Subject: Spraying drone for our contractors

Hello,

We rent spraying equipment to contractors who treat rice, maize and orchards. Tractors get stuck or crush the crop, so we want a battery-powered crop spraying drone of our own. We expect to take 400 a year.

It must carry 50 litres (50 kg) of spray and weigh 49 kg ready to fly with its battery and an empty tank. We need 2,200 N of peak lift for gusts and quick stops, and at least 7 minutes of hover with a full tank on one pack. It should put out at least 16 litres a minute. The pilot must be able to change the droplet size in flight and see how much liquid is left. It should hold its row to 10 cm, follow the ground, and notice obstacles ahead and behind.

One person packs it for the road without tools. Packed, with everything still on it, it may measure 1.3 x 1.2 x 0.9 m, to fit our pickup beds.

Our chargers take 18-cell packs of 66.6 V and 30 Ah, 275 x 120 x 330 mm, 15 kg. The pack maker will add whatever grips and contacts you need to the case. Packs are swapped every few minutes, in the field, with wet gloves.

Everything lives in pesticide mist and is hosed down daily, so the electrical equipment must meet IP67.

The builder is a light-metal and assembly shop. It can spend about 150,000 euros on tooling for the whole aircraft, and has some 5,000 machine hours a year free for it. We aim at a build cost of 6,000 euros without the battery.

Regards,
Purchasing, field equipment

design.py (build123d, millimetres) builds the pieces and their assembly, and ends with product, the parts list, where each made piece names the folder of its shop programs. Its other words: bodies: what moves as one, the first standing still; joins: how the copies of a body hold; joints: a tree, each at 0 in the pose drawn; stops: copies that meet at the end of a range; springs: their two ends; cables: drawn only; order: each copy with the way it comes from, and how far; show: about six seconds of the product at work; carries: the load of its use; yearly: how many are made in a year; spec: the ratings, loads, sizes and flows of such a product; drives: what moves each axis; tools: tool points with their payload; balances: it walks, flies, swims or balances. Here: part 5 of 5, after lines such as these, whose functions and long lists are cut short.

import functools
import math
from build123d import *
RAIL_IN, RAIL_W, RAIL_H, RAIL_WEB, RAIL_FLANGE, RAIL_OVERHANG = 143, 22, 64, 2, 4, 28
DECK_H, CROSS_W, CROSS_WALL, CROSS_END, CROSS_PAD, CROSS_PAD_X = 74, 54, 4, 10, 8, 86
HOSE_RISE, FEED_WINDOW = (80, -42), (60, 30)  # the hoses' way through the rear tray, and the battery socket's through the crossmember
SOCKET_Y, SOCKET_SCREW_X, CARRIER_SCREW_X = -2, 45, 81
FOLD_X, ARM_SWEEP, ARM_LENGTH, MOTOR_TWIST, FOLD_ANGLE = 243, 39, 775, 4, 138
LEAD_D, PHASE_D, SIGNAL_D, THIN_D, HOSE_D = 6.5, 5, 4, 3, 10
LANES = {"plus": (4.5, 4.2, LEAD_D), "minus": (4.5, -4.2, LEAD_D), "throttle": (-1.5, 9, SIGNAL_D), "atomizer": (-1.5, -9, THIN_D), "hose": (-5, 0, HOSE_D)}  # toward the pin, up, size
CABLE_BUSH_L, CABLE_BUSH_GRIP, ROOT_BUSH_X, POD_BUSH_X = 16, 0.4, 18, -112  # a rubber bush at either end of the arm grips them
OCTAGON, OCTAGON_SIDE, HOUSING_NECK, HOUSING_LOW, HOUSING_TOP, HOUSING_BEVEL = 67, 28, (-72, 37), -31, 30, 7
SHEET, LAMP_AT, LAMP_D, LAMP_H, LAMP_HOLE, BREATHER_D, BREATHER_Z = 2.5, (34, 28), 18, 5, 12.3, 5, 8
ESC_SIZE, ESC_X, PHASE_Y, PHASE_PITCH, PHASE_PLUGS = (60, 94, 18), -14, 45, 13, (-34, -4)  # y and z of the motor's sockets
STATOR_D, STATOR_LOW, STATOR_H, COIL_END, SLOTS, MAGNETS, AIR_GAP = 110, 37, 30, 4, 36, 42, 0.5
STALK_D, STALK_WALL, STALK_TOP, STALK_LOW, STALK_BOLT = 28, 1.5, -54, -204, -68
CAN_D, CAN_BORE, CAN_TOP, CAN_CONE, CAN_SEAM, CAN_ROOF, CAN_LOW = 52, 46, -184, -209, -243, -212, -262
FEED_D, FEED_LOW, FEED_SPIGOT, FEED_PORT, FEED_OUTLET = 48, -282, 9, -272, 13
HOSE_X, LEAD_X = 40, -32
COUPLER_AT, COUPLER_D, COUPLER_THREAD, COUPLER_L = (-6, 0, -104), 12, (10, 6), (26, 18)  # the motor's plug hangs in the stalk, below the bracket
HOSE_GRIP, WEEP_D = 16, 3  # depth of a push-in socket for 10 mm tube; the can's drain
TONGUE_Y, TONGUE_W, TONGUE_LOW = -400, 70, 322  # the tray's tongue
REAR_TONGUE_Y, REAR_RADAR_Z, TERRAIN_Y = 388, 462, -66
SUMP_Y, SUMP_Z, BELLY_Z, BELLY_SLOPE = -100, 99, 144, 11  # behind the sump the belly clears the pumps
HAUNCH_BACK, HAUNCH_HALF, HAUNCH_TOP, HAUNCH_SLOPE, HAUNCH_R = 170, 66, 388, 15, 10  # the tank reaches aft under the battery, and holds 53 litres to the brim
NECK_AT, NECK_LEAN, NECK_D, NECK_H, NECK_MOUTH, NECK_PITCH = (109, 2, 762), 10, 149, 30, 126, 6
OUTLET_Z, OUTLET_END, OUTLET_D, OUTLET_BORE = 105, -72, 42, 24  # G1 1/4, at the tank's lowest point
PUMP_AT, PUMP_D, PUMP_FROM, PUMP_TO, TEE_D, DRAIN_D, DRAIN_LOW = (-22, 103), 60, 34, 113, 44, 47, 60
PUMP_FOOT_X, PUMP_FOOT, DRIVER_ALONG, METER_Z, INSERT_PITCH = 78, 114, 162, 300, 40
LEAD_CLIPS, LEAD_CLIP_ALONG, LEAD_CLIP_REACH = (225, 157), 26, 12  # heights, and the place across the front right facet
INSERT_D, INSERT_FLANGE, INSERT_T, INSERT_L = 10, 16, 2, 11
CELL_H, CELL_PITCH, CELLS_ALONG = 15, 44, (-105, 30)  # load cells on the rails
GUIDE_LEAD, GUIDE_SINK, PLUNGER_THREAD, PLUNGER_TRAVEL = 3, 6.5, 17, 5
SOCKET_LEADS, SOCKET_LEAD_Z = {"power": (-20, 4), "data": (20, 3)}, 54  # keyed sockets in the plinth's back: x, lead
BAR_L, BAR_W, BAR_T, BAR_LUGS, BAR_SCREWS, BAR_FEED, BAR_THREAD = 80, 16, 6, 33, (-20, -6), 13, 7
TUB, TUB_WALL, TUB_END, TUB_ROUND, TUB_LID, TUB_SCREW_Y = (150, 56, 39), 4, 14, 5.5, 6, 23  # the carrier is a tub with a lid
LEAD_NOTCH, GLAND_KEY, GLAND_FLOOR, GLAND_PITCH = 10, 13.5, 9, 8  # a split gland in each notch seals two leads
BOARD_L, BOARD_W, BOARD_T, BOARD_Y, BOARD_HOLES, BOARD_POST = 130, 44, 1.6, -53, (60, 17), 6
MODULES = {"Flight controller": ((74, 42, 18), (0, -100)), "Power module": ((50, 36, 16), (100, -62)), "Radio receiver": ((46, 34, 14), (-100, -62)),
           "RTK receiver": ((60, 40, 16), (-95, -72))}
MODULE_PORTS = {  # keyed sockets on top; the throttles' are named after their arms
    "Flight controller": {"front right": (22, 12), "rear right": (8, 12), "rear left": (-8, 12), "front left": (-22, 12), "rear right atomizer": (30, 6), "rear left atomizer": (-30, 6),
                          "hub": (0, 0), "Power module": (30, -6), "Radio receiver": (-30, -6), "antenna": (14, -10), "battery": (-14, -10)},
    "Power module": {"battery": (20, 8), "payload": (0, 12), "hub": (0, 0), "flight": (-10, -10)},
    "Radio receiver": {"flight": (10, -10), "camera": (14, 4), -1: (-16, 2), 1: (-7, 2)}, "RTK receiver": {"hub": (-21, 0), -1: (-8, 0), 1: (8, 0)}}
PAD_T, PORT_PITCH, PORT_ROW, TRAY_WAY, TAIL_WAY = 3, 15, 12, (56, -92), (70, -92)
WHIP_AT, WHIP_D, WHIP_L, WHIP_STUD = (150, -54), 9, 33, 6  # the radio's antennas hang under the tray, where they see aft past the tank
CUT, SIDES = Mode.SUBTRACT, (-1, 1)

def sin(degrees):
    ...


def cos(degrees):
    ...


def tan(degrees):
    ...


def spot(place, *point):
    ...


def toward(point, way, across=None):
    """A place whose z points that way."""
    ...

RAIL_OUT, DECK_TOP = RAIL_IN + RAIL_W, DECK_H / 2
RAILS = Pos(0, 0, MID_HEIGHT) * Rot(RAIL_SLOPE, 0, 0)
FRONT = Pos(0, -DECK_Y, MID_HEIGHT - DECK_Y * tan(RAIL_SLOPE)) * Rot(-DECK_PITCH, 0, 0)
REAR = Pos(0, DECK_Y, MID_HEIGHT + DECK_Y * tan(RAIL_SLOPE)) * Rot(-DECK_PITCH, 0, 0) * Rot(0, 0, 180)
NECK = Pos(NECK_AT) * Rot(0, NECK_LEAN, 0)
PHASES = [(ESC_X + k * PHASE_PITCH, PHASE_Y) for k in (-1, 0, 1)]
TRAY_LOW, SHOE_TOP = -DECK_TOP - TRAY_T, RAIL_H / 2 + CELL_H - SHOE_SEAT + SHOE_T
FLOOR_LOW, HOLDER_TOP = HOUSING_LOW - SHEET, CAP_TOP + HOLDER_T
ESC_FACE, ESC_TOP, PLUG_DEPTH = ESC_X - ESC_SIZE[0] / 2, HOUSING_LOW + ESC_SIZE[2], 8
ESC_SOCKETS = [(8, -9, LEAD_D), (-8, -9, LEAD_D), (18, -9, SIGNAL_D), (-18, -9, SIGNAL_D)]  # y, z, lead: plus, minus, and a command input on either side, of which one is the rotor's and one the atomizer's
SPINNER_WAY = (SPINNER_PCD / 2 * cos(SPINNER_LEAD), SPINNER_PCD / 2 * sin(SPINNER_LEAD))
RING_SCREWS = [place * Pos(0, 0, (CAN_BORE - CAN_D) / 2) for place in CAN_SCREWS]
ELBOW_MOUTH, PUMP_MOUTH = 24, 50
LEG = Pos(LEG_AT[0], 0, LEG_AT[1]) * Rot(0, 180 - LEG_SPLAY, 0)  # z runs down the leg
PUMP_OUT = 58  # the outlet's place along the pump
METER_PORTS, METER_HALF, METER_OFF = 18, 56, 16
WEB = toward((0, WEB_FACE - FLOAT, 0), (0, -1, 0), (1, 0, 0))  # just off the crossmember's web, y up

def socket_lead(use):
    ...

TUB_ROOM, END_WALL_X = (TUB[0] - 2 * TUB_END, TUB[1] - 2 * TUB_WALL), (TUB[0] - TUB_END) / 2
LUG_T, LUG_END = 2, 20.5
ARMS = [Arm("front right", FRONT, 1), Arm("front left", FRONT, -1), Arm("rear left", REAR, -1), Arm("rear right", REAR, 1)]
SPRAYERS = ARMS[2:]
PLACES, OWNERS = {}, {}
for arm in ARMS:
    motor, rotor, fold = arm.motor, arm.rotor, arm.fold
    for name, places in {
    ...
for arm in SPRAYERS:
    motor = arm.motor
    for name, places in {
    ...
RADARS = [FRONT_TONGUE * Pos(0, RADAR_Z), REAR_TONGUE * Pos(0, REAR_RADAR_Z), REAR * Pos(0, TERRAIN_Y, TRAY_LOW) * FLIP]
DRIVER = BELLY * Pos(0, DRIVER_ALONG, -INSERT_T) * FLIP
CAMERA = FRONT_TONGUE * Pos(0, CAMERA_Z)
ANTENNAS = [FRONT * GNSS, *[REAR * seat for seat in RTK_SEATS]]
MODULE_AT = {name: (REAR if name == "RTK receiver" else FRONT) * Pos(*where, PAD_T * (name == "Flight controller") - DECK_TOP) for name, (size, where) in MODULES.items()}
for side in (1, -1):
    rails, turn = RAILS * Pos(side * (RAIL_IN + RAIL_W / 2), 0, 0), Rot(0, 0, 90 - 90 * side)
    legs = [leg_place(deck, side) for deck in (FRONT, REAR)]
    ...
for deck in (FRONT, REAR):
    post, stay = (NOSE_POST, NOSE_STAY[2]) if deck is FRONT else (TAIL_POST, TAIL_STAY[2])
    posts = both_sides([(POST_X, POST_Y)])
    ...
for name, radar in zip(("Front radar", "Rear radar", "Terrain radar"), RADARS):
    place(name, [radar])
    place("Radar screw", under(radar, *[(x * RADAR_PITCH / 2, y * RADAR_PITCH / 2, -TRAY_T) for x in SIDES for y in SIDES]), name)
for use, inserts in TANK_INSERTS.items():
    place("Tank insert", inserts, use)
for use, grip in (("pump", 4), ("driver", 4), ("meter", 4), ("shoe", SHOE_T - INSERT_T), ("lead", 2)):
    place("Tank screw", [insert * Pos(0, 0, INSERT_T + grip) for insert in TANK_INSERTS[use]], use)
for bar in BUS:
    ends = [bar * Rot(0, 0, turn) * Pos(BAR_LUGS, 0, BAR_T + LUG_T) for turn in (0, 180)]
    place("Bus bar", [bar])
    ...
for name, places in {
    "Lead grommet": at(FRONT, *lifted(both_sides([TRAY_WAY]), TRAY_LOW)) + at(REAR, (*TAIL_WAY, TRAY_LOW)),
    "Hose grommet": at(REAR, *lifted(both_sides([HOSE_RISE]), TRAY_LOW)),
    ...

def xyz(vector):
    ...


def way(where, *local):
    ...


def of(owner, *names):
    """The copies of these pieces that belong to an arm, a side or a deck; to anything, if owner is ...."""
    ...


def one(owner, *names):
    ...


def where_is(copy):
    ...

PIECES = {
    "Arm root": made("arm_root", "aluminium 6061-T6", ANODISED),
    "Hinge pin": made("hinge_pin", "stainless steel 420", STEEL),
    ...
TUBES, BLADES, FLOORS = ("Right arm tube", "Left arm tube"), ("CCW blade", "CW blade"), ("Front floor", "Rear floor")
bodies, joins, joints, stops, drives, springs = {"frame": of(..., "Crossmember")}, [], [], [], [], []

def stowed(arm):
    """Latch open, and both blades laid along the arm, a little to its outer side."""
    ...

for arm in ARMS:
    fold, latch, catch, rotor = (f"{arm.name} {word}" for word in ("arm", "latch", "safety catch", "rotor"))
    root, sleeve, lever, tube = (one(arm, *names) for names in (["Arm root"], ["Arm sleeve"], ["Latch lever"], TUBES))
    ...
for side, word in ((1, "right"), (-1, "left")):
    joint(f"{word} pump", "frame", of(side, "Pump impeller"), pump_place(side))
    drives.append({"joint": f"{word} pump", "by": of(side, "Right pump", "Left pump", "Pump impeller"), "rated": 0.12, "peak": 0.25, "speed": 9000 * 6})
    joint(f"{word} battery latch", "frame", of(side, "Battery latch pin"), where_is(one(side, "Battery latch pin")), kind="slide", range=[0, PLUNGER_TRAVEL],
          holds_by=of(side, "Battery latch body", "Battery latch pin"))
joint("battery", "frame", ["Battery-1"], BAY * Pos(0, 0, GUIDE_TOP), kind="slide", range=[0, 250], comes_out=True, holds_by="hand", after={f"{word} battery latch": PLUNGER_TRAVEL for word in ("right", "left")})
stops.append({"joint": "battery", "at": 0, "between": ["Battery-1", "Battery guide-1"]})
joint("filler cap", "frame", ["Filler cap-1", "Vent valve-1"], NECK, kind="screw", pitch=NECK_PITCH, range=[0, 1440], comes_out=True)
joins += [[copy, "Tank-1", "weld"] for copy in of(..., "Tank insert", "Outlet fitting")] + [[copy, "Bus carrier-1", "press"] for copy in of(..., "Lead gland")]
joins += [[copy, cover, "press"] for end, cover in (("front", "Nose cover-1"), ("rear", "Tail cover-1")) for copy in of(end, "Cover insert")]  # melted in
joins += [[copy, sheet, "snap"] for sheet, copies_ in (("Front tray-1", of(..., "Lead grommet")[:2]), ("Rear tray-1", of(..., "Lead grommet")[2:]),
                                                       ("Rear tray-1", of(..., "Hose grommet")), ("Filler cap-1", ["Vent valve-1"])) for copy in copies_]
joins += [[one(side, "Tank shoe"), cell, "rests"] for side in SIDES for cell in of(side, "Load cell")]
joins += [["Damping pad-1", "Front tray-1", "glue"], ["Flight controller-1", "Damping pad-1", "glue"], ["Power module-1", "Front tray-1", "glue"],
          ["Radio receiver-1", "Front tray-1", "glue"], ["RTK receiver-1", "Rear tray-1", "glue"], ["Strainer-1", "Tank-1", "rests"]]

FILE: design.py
# ---------------------------------------------------------------- cables and hoses
# Supply rails
#   66.6 V, 190 A in hover, 660 A at most: battery (its own switch, precharge, shunt and cut-out) -> socket -> its 100 mm2 tabs -> bus bars in their sealed tub.
#   66.6 V, 47 A each in hover at 99 kg (52 A at the estimated 104.6 kg), 180 A peak: bus bars -> a pair of 10 mm2 silicone leads -> each speed controller -> three phase leads -> its motor.
#     A controller also feeds its status lamp. At the rear its second channel drives the atomizer motor (8 A), through the plug in the stalk.
#   66.6 V, 5 A: the socket's 10 A fuse -> twin lead in the right rail -> power module -> its 5 A fuse -> payload lead (with CAN) -> pump driver -> both pumps and the flow meter.
#   12 V for flight, 0.9 A: the power module's first output -> flight controller -> radio and satellite antenna. Nothing else hangs on it.
#   12 V for accessories, 1.7 A: its second output -> hub board, with a fuse for each lead -> RTK receiver, camera and lamps, three radars, weighing box.
#     Their CAN runs in the same leads at 250 kbit/s, is terminated at the hub and at the flight controller, and is isolated there.
#   Commands: six shielded leads from the flight controller, one for each rotor and one for each atomizer. Each carries PWM out, and speed, current, heat and stall back.
#     So the discs start and stop with the pumps, and their speed sets the droplet size. The motors have no brakes or encoders; the controllers read the back EMF.
#   Battery data: the pack's shunt, cell voltages, thermistor and charge left -> CAN contacts in the socket -> a lead in the left rail -> the flight controller's second CAN port.
#     The flight controller holds the total current to 660 A, and flies home on a low charge or a weak or hot cell. Once armed, the pack only warns; it cuts out on a short circuit alone.
# Radio and RTK receiver each have two antennas; the weighing box feeds four load cells.
#   There is no stop button: the radio disarms the controllers, and the battery's switch cuts every drive.
# Leads with several cores are drawn as one round cable, and their sealed, keyed plugs are left out
RED, DARK, HOSE = "red rubber", "black rubber", "#2a2a2c rubber"
COIL_FROM, COIL_R, COIL_TURNS, COIL_RAMP = 34, 15.2, 5, 0.18  # 160 of slack in an arm's tube; a fold draws out 95 at most, round a radius of 40 to 50
SPINNER_CORD, STALK_COIL = 3.4, (10.4, -2, 0.4)  # three PTFE cores of 0.75 mm2; radius, turns and ramp of the 100 of slack that lets an atomizer's plug out of its stalk
RAIL_LANES = {  # outward from the rail's middle; y and z at the front corner, and at the rear one
    "plus": (-3.5, (5, 3), (-1, 6)), "minus": (-2.5, (4.5, -4.5), (-0.5, -2)), "throttle": (3.5, (-8.5, -4.5), (0, 10)), "atomizer": (0.5, (9, 1), (2, 3)),
    "radar": (-5.5, (1, -3.5), (-2.5, 3)), "data": (-6, (1.5, 0), (0, 10.5)), "power": (2, (3, -9.5), (-9, 3))}
CORNER_LANES = {"plus": (-5.5, 6.5), "minus": (0.5, -8.5), "hose": (-6, -3.5), "throttle": (-2, 6)}  # of what goes straight through a corner
cables = []


def cable(d, finish, *legs):
    """A cable along corners, rounded to three diameters. Each leg is a body's name and corners on that body; a plane is passed along its normal."""
    corners = [(leg[0], p.origin, p.z_dir) if isinstance(p, Plane) else (leg[0], Vector(p), None) for leg in legs for p in leg[1:]]
    ways = [(b[1] - a[1]).normalized() for a, b in zip(corners, corners[1:])]
    through = [[corners[0][0], xyz(corners[0][1]), xyz(ways[0])]]
    for (body, point, normal), before, after in zip(corners[1:], ways, ways[1:]):
        back = max(3.1 * d * tan(before.get_angle(after) / 2), d)
        through += [[body, xyz(point), xyz(normal)]] if normal else [[body, xyz(point - before * back), xyz(before)], [body, xyz(point + after * back), xyz(after)]]
    cables.append({"d": d, "finish": finish, "through": through + [[corners[-1][0], xyz(corners[-1][1]), xyz(ways[-1])]]})


def spots(where, *points):
    return [spot(where, *p) for p in points]


def port(row, number):
    """A socket of the hub board, on the front deck; row 1 lies toward the crossmember."""
    return number * PORT_PITCH, BOARD_Y + row * PORT_ROW, BOARD_POST + BOARD_T - DECK_TOP


def in_rail(side, use, front=120, rear=None):
    """A lane from the front crossmember's channel through a rail, and on into the rear one's; front and rear are its ends' x."""
    off, first, last = RAIL_LANES[use]
    x = RAIL_IN + RAIL_W / 2 + off
    return [spot(FRONT, side * a, *first) for a in (front, x) if a is not None] + [spot(REAR, -side * a, *last) for a in (x, rear) if a is not None]

def from_hub(number, side, use, rear):
    """From a socket of the inner row to the tail."""
    x, y, z = port(1, number)
    return spots(FRONT, (x, y, z), (x, y, RAIL_LANES[use][1][1])) + in_rail(side, use, abs(x), rear)


def coil(where, start, end, radius, turns, ramp):
    """Stations of a helix about a place's z, between two points. Over the ramp's share of either end it swells, and begins to wind."""
    first, last = (math.degrees(math.atan2(p[1], p[0])) for p in (start, end))
    whole = (last - first + 180) % 360 - 180 + 360 * turns

    def point(share):
        eased, near = min(share, 1 - share, ramp) / ramp, math.hypot(*(start if share < 0.5 else end)[:2])
        lag, r = ramp * (eased + sin(180 * eased) / math.pi) / 2, near + (radius - near) * sin(90 * eased) ** 2
        angle = first + whole * (share - lag if share < 0.5 else share - ramp + lag) / (1 - ramp)
        return spot(where, r * cos(angle), r * sin(angle), start[2] + (end[2] - start[2]) * share)

    count = 6 * abs(turns) + 4
    return [Plane(point(k / count), z_dir=point(k / count + 1e-4) - point(k / count - 1e-4)) for k in range(count + 1)]


def along_arm(arm, use, *ends):
    """From the root's bush across the fold, in a coil along the tube, through the ferrule's bush, and on through these points in the housing."""
    lane, half, tube = LANES[use][:2], arm.hand * CABLE_BUSH_L / 2, arm.fold * toward((0, 0, 0), (arm.hand, 0, 0), (0, 1, 0))
    root, pod = ([Plane(spot(bush, *lane, side * half), z_dir=way(bush) * arm.hand) for side in SIDES] for bush in (arm.root_bush, arm.pod_bush))
    slack = coil(tube, (*lane, arm.hand * COIL_FROM), tuple(spot(tube.inverse(), *pod[0].origin)), COIL_R, COIL_TURNS, COIL_RAMP)
    return ("frame", *root), (f"{arm.name} arm", *slack, pod[1], *spots(arm.motor, *ends))


def on_module(name, use, *rises):
    """A socket on top of a module in the nose or tail, and points over it at these heights on the deck."""
    deck, top = REAR if name == "RTK receiver" else FRONT, spot(MODULE_AT[name], *MODULE_PORTS[name][use], MODULES[name][0][2])
    x, y, _ = spot(deck.inverse(), *top)
    return [top, *spots(deck, *[(x, y, z) for z in rises])]


for arm in ARMS:
    body, hand, side = f"{arm.name} arm", arm.hand, arm.side
    # The coil is heat-set, and springs back. The bundle's loose braided sleeve is left out
    for pole, (use, colour) in enumerate((("plus", RED), ("minus", DARK))):
        lugs = PLACES["Rear lead lug" if arm in SPRAYERS else "Front lead lug"][2 * pole:2 * pole + 2]
        lug_place = max(lugs, key=lambda p: side * p.position.X)
        gland = lug_place * Pos(END_WALL_X - BAR_LUGS, 0, GLAND_PITCH / 2)
        start = [spot(lug_place, LUG_END - 6, 0, 3.4), Plane(gland.position, z_dir=way(gland, 1, 0, 0)), spot(gland, TUB_END + 2, 0, 0)]
        start += spots(REAR, *[(hand * (RAIL_IN + x), *CORNER_LANES[use]) for x in (-18, 5)]) if arm in SPRAYERS else in_rail(side, use, None, 117)[::-1]
        y, z, _ = ESC_SOCKETS[pole]
        crossing = [(-80, 0, (-3.5, -10.5)[pole])] * (hand < 0)
        cable(LEAD_D, colour, ("frame", *start), *along_arm(arm, use, *crossing, (ESC_FACE - 8, y, z), (ESC_FACE + PLUG_DEPTH, y, z)))
    x, (y, z) = MODULE_PORTS["Flight controller"][arm.name][0], (RAIL_LANES["throttle"][1][0], 14) if arm in SPRAYERS else (CORNER_LANES["throttle"][0], 8)
    start = on_module("Flight controller", arm.name, z) + spots(FRONT, (x, y, z), (side * 60, y, z))
    start += in_rail(side, "throttle") if arm in SPRAYERS else spots(FRONT, *[(side * (RAIL_IN + a), *CORNER_LANES["throttle"]) for a in (-40, 5)])
    y, z, _ = ESC_SOCKETS[2 + (hand < 0)]
    cable(SIGNAL_D, DARK, ("frame", *start), *along_arm(arm, "throttle", (-76, hand * 13, -2), (-56, y, z), (ESC_FACE + PLUG_DEPTH, y, z)))
    for x, y in PHASES:  # they reach across the housing, so that they are plugged in with the floor let down
        cable(PHASE_D, DARK, (body, *spots(arm.motor, (x, PHASE_PLUGS[0] - PLUG_DEPTH, PHASE_PLUGS[1]), (x, y, PHASE_PLUGS[1]), (x, y, STATOR_LOW - COIL_END))))
    x, y = LAMP_AT
    cable(2.5, DARK, (body, *spots(arm.motor, (x, y, FLOOR_LOW + 10), (x, y, ESC_TOP + 10), (ESC_X + 22, y, ESC_TOP + 10), (ESC_X + 22, y, ESC_TOP))))
    if arm in SPRAYERS:
        x, y, lane = hand * HOSE_RISE[0], HOSE_RISE[1], CORNER_LANES["hose"]
        meter_top = METER_Z + METER_HALF
        start = [(side * METER_PORTS, HAUNCH_BACK + INSERT_T + METER_OFF, z) for z in (meter_top - HOSE_GRIP, meter_top + 33)]
        start += spots(REAR, (x, y, -185), (x, y, lane[1]), *[(hand * (RAIL_IN + a), *lane) for a in (-24, 7)])
        cable(HOSE_D, HOSE, ("frame", *start), *along_arm(arm, "hose", (-70, 0, 9), (HOSE_X, 0, 9), (HOSE_X, 0, FEED_PORT + ELBOW_MOUTH - HOSE_GRIP)))
        use, (y, z, _) = f"{arm.name} atomizer", ESC_SOCKETS[2 + (hand > 0)]
        start = on_module("Flight controller", use, 2) + in_rail(side, "atomizer", abs(MODULE_PORTS["Flight controller"][use][0]))
        cable(THIN_D, DARK, ("frame", *start), *along_arm(arm, "atomizer", (-76, -hand * 13, -2), (-56, y, z), (ESC_FACE + PLUG_DEPTH, y, z)))
        x, y, z = COUPLER_AT
        cable(SIGNAL_D, DARK, (body, *spots(arm.motor, (LEAD_X, 0, HOUSING_LOW), (LEAD_X, 0, -45), (x, y, -45), (x, y, z + COUPLER_L[0]))))
        slack = coil(arm.motor, (x, y, z - COUPLER_L[1] - 1), (*SPINNER_WAY, STALK_LOW), *STALK_COIL)
        cable(SPINNER_CORD, DARK, (body, spot(arm.motor, x, y, z - COUPLER_L[1]), *slack, spot(arm.motor, *SPINNER_WAY, CAN_ROOF - 4)))

# to the tail, through the rails: rear radar, terrain radar, RTK receiver, the feed of the power module, and the battery's data
z = RAIL_LANES["radar"][2][1]
cable(SIGNAL_D, DARK, ("frame", *from_hub(-3, -1, "radar", 105), *spots(REAR, (105, -60, z), (*TAIL_WAY, z), (*TAIL_WAY, -105)), *spots(RADARS[1], (0, 0, -30), (0, 0, 0))))
cable(SIGNAL_D, DARK, ("frame", *from_hub(3, 1, "radar", 105), *spots(REAR, (-105, -52, z), (0, TERRAIN_Y, z), (0, TERRAIN_Y, TRAY_LOW))))
cable(THIN_D, DARK, ("frame", *from_hub(0, 1, "data", 116), *reversed(on_module("RTK receiver", "hub", RAIL_LANES["data"][2][1]))))
for use, colour, side, name, z in (("power", RED, 1, "Power module", -3), ("data", DARK, -1, "Flight controller", 18)):
    start = spots(REAR * socket_lead(use), (0, 0, -PLUG_DEPTH), (0, 0, 14)) + spots(REAR, (-side * 85, -36, 30), (-side * 106, -20, 20))
    cable(SOCKET_LEADS[use][1], colour, ("frame", *start, *in_rail(side, use, rear=122)[::-1], *reversed(on_module(name, "battery", z))))
for seat, k in zip(ANTENNAS[1:], SIDES):
    cable(THIN_D, DARK, ("frame", *on_module("RTK receiver", k, 30), spot(REAR, 28 * k - 95, -44 - 8 * k, 52), *spots(seat, (0, 0, -36), (0, 0, -8))))

# in the nose
for name, number in (("Flight controller", 0), ("Power module", 3)):
    start = port(-1, number)
    cable(THIN_D, DARK, ("frame", *spots(FRONT, start, (*start[:2], 0)), *reversed(on_module(name, "hub", 0))))
for name in ("Power module", "Radio receiver"):
    cable(THIN_D, DARK, ("frame", *on_module(name, "flight", 6), *reversed(on_module("Flight controller", name, 6))))
for side in SIDES:
    x, y = side * WHIP_AT[0], WHIP_AT[1]
    cable(THIN_D, DARK, ("frame", *on_module("Radio receiver", side, 8 + 14 * side), *spots(FRONT, (x, y, 8 + 14 * side), (x, y, TRAY_LOW + 8))))


def through_tray(start, side, off, target, *below):
    """From the nose down through the front tray's grommet, to the back of the camera or radar."""
    hole = (side * TRAY_WAY[0] + off, TRAY_WAY[1])
    cable(THIN_D, DARK, ("frame", *start, *spots(FRONT, (*hole, -2), (*hole, -62)), *below, *spots(target, (off, 0, -14), (off, 0, 0))))


camera_port, radar_port = (spots(FRONT, port(-1, number), (*port(-1, number)[:2], -2)) for number in (-2, 2))
through_tray(camera_port, -1, 1.8, CAMERA)
through_tray(on_module("Radio receiver", "camera", -2), -1, -1.8, CAMERA)
through_tray(radar_port, 1, 0, RADARS[0], (0, TONGUE_Y + 14, 424))
cable(THIN_D, DARK, ("frame", *spots(ANTENNAS[0], (0, 0, -8), (0, 0, -40)), *reversed(on_module("Flight controller", "antenna", 16))))
start = port(-1, -1)
cable(THIN_D, DARK, ("frame", *spots(FRONT, start, (*start[:2], DECK_TOP + 6), (start[0], CROSS_W / 2 + 5, DECK_TOP + 6), (start[0], CROSS_W / 2 + 5, 24))))
for side in SIDES:  # the cells' leads are taped flat to the rails, out of the tank's way
    for y, lane, z in zip(CELLS_ALONG, (20, 14), (14, -14)):
        gap, box = side * (RAIL_IN - 1.3), spots(FRONT, (side * 100, CROSS_W / 2 + 8, z), (side * (CARRIER_SCREW_X - 8), CROSS_W / 2 + 8, z))
        cable(2.5, DARK, ("frame", *spots(RAILS, (side * (RAIL_IN + 1), y - 8, RAIL_H / 2 + 8), (gap, y - 16, RAIL_H / 2 + 8), (gap, y - 45, lane), (gap, -195, lane)), *box))

# on the tank
x, y, _ = spot(PLACES["Lead clip"][0], 0, -LEAD_CLIP_REACH, 1.2)
cable(SIGNAL_D, DARK, ("frame", *on_module("Power module", "payload", DECK_TOP + 6), *spots(FRONT, (108, CROSS_W / 2 + 8, DECK_TOP + 6), (108, CROSS_W / 2 + 8, -30)),
                       (118, -200, 380), (x, y, LEAD_CLIPS[0] + 60), (x, y, SUMP_Z + 5), (PUMP_TO + 9, SUMP_Y + 10, SUMP_Z + 5), *spots(DRIVER, (PUMP_TO + 9, -14, 12), (INSERT_PITCH - 8, -14, 12))))
for side in SIDES:
    y, z = PUMP_AT
    foot = (side * METER_PORTS, HAUNCH_BACK + INSERT_T + METER_OFF)
    cable(HOSE_D, HOSE, ("frame", (side * PUMP_OUT, y + PUMP_MOUTH - HOSE_GRIP, z), (side * PUMP_OUT, y + 95, z), (*foot, z + 45), (*foot, METER_Z - METER_HALF + HOSE_GRIP)))
    cable(SIGNAL_D, DARK, ("frame", *spots(DRIVER, (side * (INSERT_PITCH - 8), 16, 12), (side * (PUMP_TO - 12), 16, 12), (side * (PUMP_TO - 12), 50, 30)), (side * (PUMP_TO - 12), y + PUMP_D / 2, z + 4)))
cable(THIN_D, DARK, ("frame", *spots(DRIVER, (0, -24, 10), (0, -120, 10)), (0, HAUNCH_BACK + 4, METER_Z - 20)))

# ---------------------------------------------------------------- order of assembly


def put(owner, *names, travel=30, local=(0, 0, 1), base=None):
    """Steps that bring these copies in from a way of their own (or of base), those that share it together."""
    steps = []
    for name in names:
        ways = {}
        for copy in of(owner, name):
            ways.setdefault(tuple(xyz(way(base or where_is(copy), *local))), []).append(copy)
        steps += [{"put": copies_, "from": list(direction), "travel": travel} for direction, copies_ in ways.items()]
    return steps


def together(copies_, direction, travel):
    return [{"put": copies_, "from": xyz(direction), "travel": travel}]


def group(name, first, steps, direction, travel):
    return [{"group": name, "steps": [{"put": first}, *steps]}, *together(["@" + name], direction, travel)]


BELOW, OUTWARD = (0, 0, -1), (1, 0, 0)


def motor_steps(arm):
    up, steps = way(arm.motor), []
    for outer, inner in zip(of(arm, "Bearing outer ring"), of(arm, "Bearing inner ring")):
        steps += together([outer, inner], -up, 45) + (put(arm, "Bearing spacer", "Inner spacer", local=BELOW, travel=35) if not steps else [])
    steps += put(arm, "Motor stator", "Motor shaft", travel=45) + put(arm, "Shaft washer", "Shaft screw", travel=20)
    steps += group(f"{arm.name} bell", of(arm, "Bell cap"), put(arm, "Magnet ring", local=BELOW, travel=10), up, 60)
    steps += group(f"{arm.name} holder", of(arm, "Blade holder"), put(arm, "Blade stop pin", travel=10), up, 10) + put(arm, "Holder screw")
    return group(f"{arm.name} motor", of(arm, "Motor base"), steps, up, 15) + put(arm, "Stator screw", travel=65)


def atomizer_steps(arm):
    """The motor's lead is drawn out of the stalk and plugged in below the bracket; then the stalk goes up over the plug."""
    up = way(arm.motor)
    steps = together(of(arm, "Atomizer stator", "Atomizer rotor"), -up, 55) + put(arm, "Atomizer motor screw", "Stalk")
    steps += group(f"{arm.name} feed", of(arm, "Feed ring"), put(arm, "Spindle seal", "Hose elbow", travel=12), -up, 55) + put(arm, "Can screw", travel=10)
    steps += group(f"{arm.name} disc", of(arm, "Disc hub"), put(arm, "Atomizer disc", travel=20), -up, 20) + put(arm, "Disc nut", travel=10)
    plug = put(arm, "Atomizer plug", local=BELOW, travel=10)
    return plug + group(f"{arm.name} sprayer", of(arm, "Atomizer can"), steps, -up, 75) + put(arm, "Stalk bolt", travel=50) + put(arm, "Stalk nut", travel=12)


def arm_steps(arm):
    """The leads are drawn in and plugged into the speed controller before the floor is shut, the atomizer socket's before the bracket goes on."""
    up = way(arm.motor)
    floor = put(arm, "Speed controller", "Controller screw", travel=12) + put(arm, "Status lamp", local=BELOW, travel=12) + put(arm, "Lamp nut", travel=10)
    floor += put(arm, "Floor grommet", local=BELOW, travel=10) + put(arm, "Atomizer bracket", local=BELOW, travel=10) + put(arm, "Bracket screw") + put(arm, "Atomizer socket", local=BELOW, travel=15)
    pod = put(arm, "Phase grommet", local=BELOW, travel=62) + motor_steps(arm)
    steps = put(arm, "Hinge bush", "Latch spring", travel=15) + put(arm, "Latch lever", local=(0, -1, 0)) + put(arm, "Latch pivot", travel=55) + put(arm, "Cable liner", travel=110)
    steps += put(arm, *TUBES, local=OUTWARD, travel=80) + put(arm, "Tube bolt", travel=10) + put(arm, "Tube ferrule", travel=60) + put(arm, "Ferrule bush", local=OUTWARD, base=arm.motor, travel=55)
    steps += group(f"{arm.name} pod", of(arm, "Motor housing"), pod, way(arm.motor, *OUTWARD), 60) + put(arm, "Clamp cap", local=BELOW) + put(arm, "Anti-twist screw", travel=15) + put(arm, "Clamp screw", travel=62)
    steps += group(f"{arm.name} floor", of(arm, *FLOORS), floor, -up, 35) + put(arm, "Floor screw", travel=12) + (atomizer_steps(arm) if arm in SPRAYERS else [])
    return (group(f"{arm.name} boom", of(arm, "Arm sleeve"), steps, way(arm.fold, *OUTWARD), 40) + put(arm, "Hinge pin", travel=76) + put(arm, "Hinge washer", "Hinge screw", travel=12)
            + put(arm, "Catch pin", travel=75) + put(arm, "Keeper washer", "Keeper screw", "Catch screw", travel=15)
            + together(of(arm, "Safety catch body", "Safety catch pin"), -way(arm.deck), 20))


def rail_steps(side):
    return [step for arm in ARMS if arm.side == side for step in put(arm, "Outer corner grommet", local=BELOW, travel=10) + put(arm, "Rail spacer", travel=22)]


order = [{"put": ["Right rail-1"]}] + rail_steps(1) + together(of(..., "Crossmember"), (-1, 0, 0), 10) + group("left side", ["Left rail-1"], rail_steps(-1), (-1, 0, 0), 10)
for arm in ARMS:
    order += group(f"{arm.name} root", of(arm, "Arm root"), put(arm, "Root bush", local=(-1, 0, 0), base=arm.root, travel=45) + put(arm, "Corner dowel", travel=15), way(arm.root, *OUTWARD), 32)
    order += put(arm, "Corner washer", "Corner bolt", travel=170)
    order += put(arm, "Inner corner grommet", local=BELOW, travel=18)
for side in (1, -1):
    down = way(where_is(one(side, "Leg socket")) * LEG)
    order += put(side, "Leg socket", local=BELOW, travel=10) + put(side, "Leg screw", travel=75) + together(of(side, "Right skid", "Left skid"), down, 55)
    order += put(side, "Skid bolt", travel=47) + put(side, "Skid nut", travel=12)
    order += put(side, "Load cell", "Cell screw", travel=10) + put(side, "Rail spacer", travel=22) + put(side, "Battery guide", local=(-1, 0, 0), travel=15)
    order += [{"put": of(side, "Guide bolt"), "path": [[-side * 45, 0, 0], [0, 0, 160]]}] + put(side, "Guide nut", travel=10)
    order += put(side, "Tank strap", "Clip bracket", local=OUTWARD, travel=10) + put(side, "Rail bolt", travel=32) + put(side, "Strap nut", travel=10)
    order += together(of(side, "Battery latch body", "Battery latch pin"), (side, 0, 0), 25)
order += put(..., "Arm clip", "Clip screw", travel=16)
order += group("bus", ["Bus carrier-1"], put(..., "Bus bar", "Bar screw", travel=30), way(REAR * WEB), 55) + put(..., "Carrier screw", travel=55)
order += put(..., "Lead gland", "Front lead lug", "Rear lead lug", "Lug screw", travel=45, base=REAR * WEB) + put(..., "Tab gasket", "Flange gasket", travel=15)
order += put(..., "Battery socket", travel=65) + put(..., "Socket screw", travel=16) + put(..., "Feed screw", travel=45) + put(..., "Lid gasket", "Bus lid", "Lid screw", travel=16)
order += put(..., "Cover gasket", travel=45) + put(..., "Weighing box", "Box screw", "Nose post", "Tail post", travel=14)
order += group("rear deck", ["Rear tray-1"], together(of(..., "Lead grommet")[2:], way(REAR, *BELOW), 10) + put(..., "Rear radar", "Terrain radar", "RTK receiver", travel=10) + [s for name in ("Rear radar", "Terrain radar") for s in put(name, "Radar screw", travel=10)],
               way(REAR, *BELOW), 10) + put("rear", "Tray screw", travel=10) + put(..., "Hose grommet", local=BELOW, travel=10)
nose = together(of(..., "Lead grommet")[:2], way(FRONT, *BELOW), 10) + put(..., "Board post", "Hub board", "Board screw", "Damping pad", "Flight controller", "Power module", "Radio receiver", travel=10)
nose += put(..., "Radio antenna", local=BELOW, travel=10) + put(..., "Radio antenna nut", travel=10) + put(..., "Chin", local=BELOW, travel=140)
nose += put(..., "Chin screw", travel=18) + together(of(..., "Camera", "Camera lamp"), way(CAMERA), 55) + put(..., "Camera screw", travel=42)
nose += put(..., "Front radar", travel=40) + put("Front radar", "Radar screw", travel=10)
order += group("front deck", ["Front tray-1"], nose, way(FRONT, 0, -1, 0), 120) + put("front", "Tray screw", travel=10)
for arm in ARMS:
    order += arm_steps(arm)
nuts = of(..., "Antenna nut")
order += group("hood", ["Nose cover-1"], put(..., "Satellite antenna", travel=15) + together(nuts[:1], BELOW, 12) + put("front", "Cover insert", "Nose stay", travel=10), way(FRONT), 100)
order += group("tail", ["Tail cover-1"], put(..., "RTK antenna", travel=15) + together(nuts[1:], BELOW, 12) + put("rear", "Cover insert", "Tail stay", travel=10), way(REAR), 90)
order += put(..., "Cover screw", travel=25) + put("front", "Stay screw", travel=55) + put("rear", "Stay screw", travel=10)
gaskets = of(..., "Union gasket")
pumps = [step for side, gasket in zip(SIDES, gaskets[1:]) for copies_ in ([gasket], of(side, "Right pump", "Left pump", "Pump impeller")) for step in together(copies_, (side, 0, 0), 20)]
wet = put(..., "Tank insert", "Outlet fitting", travel=14) + together(gaskets[:1], (0, 1, 0), 10) + group("pumps", ["Filter tee-1"], pumps, (0, 1, 0), 18)
wet += put(..., "Pump driver", "Flow meter", "Lead clip", travel=10) + put(..., "Tank shoe", local=BELOW, travel=10)
wet += [step for use in ("pump", "driver", "meter", "shoe", "lead") for step in put(use, "Tank screw", travel=14)]
order += group("spray tank", ["Tank-1"], wet, (0, 0, 1), 700) + put(..., "Strap screw", travel=16) + put(..., "Toe screw", travel=32)
order += put(..., "Strainer", travel=95) + [{"group": "cap", "steps": [{"put": ["Filler cap-1"]}, *put(..., "Vent valve", travel=20)]}]
order += [{"put": ["@cap"], "from": xyz(way(NECK)), "travel": 36, "lead": NECK_PITCH, "at": xyz(NECK.position)}]
for arm in ARMS:
    order += put(arm, "Pivot sleeve", "Lower blade washer", *BLADES, "Blade pad", "Upper blade washer", "Blade strap", travel=25) + put(arm, "Pivot screw", travel=37)
order += [{"put": ["Battery-1"], "from": [0, 0, 1], "travel": 260, "aside": {one(side, "Battery latch pin"): [side * PLUNGER_TRAVEL, 0, 0] for side in SIDES}}]



def each(word, value, arms=ARMS):
    return {f"{arm.name} {word}": value for arm in arms}


packed = {name: value for arm in ARMS for name, value in stowed(arm).items()}
spraying = {**each("rotor", 1800), **each("atomizer", 3600, SPRAYERS), "right pump": 2160, "left pump": 2160}
show = [{"move": each("safety catch", PLUNGER_TRAVEL), "seconds": 0.2}, {"move": packed, "seconds": 0.7}, {"move": each("arm", FOLD_ANGLE, ARMS[:2]), "seconds": 0.7},
        {"move": each("arm", FOLD_ANGLE, SPRAYERS), "seconds": 0.7}, {"move": each("arm", 0, SPRAYERS), "seconds": 0.7}, {"move": each("arm", 0, ARMS[:2]), "seconds": 0.7},
        {"move": dict.fromkeys(packed, 0), "seconds": 0.6}, {"move": each("safety catch", 0), "seconds": 0.2}, {"move": spraying, "seconds": 3, "steady": True}]

# The spray's way: tank, filter tee and pump; hose and flow meter; elbow and feed ring, onto the disc.
flows = [{"of": "water", "bar": 0.1, "in": [0, SUMP_Y, OUTLET_Z], "out": [side * PUMP_OUT, PUMP_AT[0] + PUMP_MOUTH - 2, PUMP_AT[1]], "bore": 6} for side in SIDES]
flows += [{"of": "water", "bar": 1, "in": xyz(spot(arm.motor, HOSE_X, 0, FEED_PORT + ELBOW_MOUTH - 2)), "out": xyz(spot(arm.motor, FEED_OUTLET, 0, FEED_LOW + 2)), "bore": 5} for arm in SPRAYERS]

product = {
    "name": "Crop spraying drone, 50 litres",
    "yearly": 400,
    "pieces": PIECES,
    "bodies": bodies,
    "joins": joins,
    "joints": joints,
    "stops": stops,
    "springs": springs,
    "drives": drives,
    "tools": [{"on": "Tank-1", "at": [0, -45, 480], "payload_kg": 50}],
    "balances": True,
    "cables": cables,
    "order": order,
    "show": show,
    "carries": [{"on": ["Tank-1"], "newtons": 490}],
    "spec": {"grams": 49000, "volts": 66.6, "watts": 12700, "ip": 67, "flows": flows,
             "loads": [{"on": one(arm, "Blade holder"), "newtons": 550, "way": xyz(way(arm.motor))} for arm in (ARMS[0], ARMS[3])]},  # 56 kgf peak thrust
}
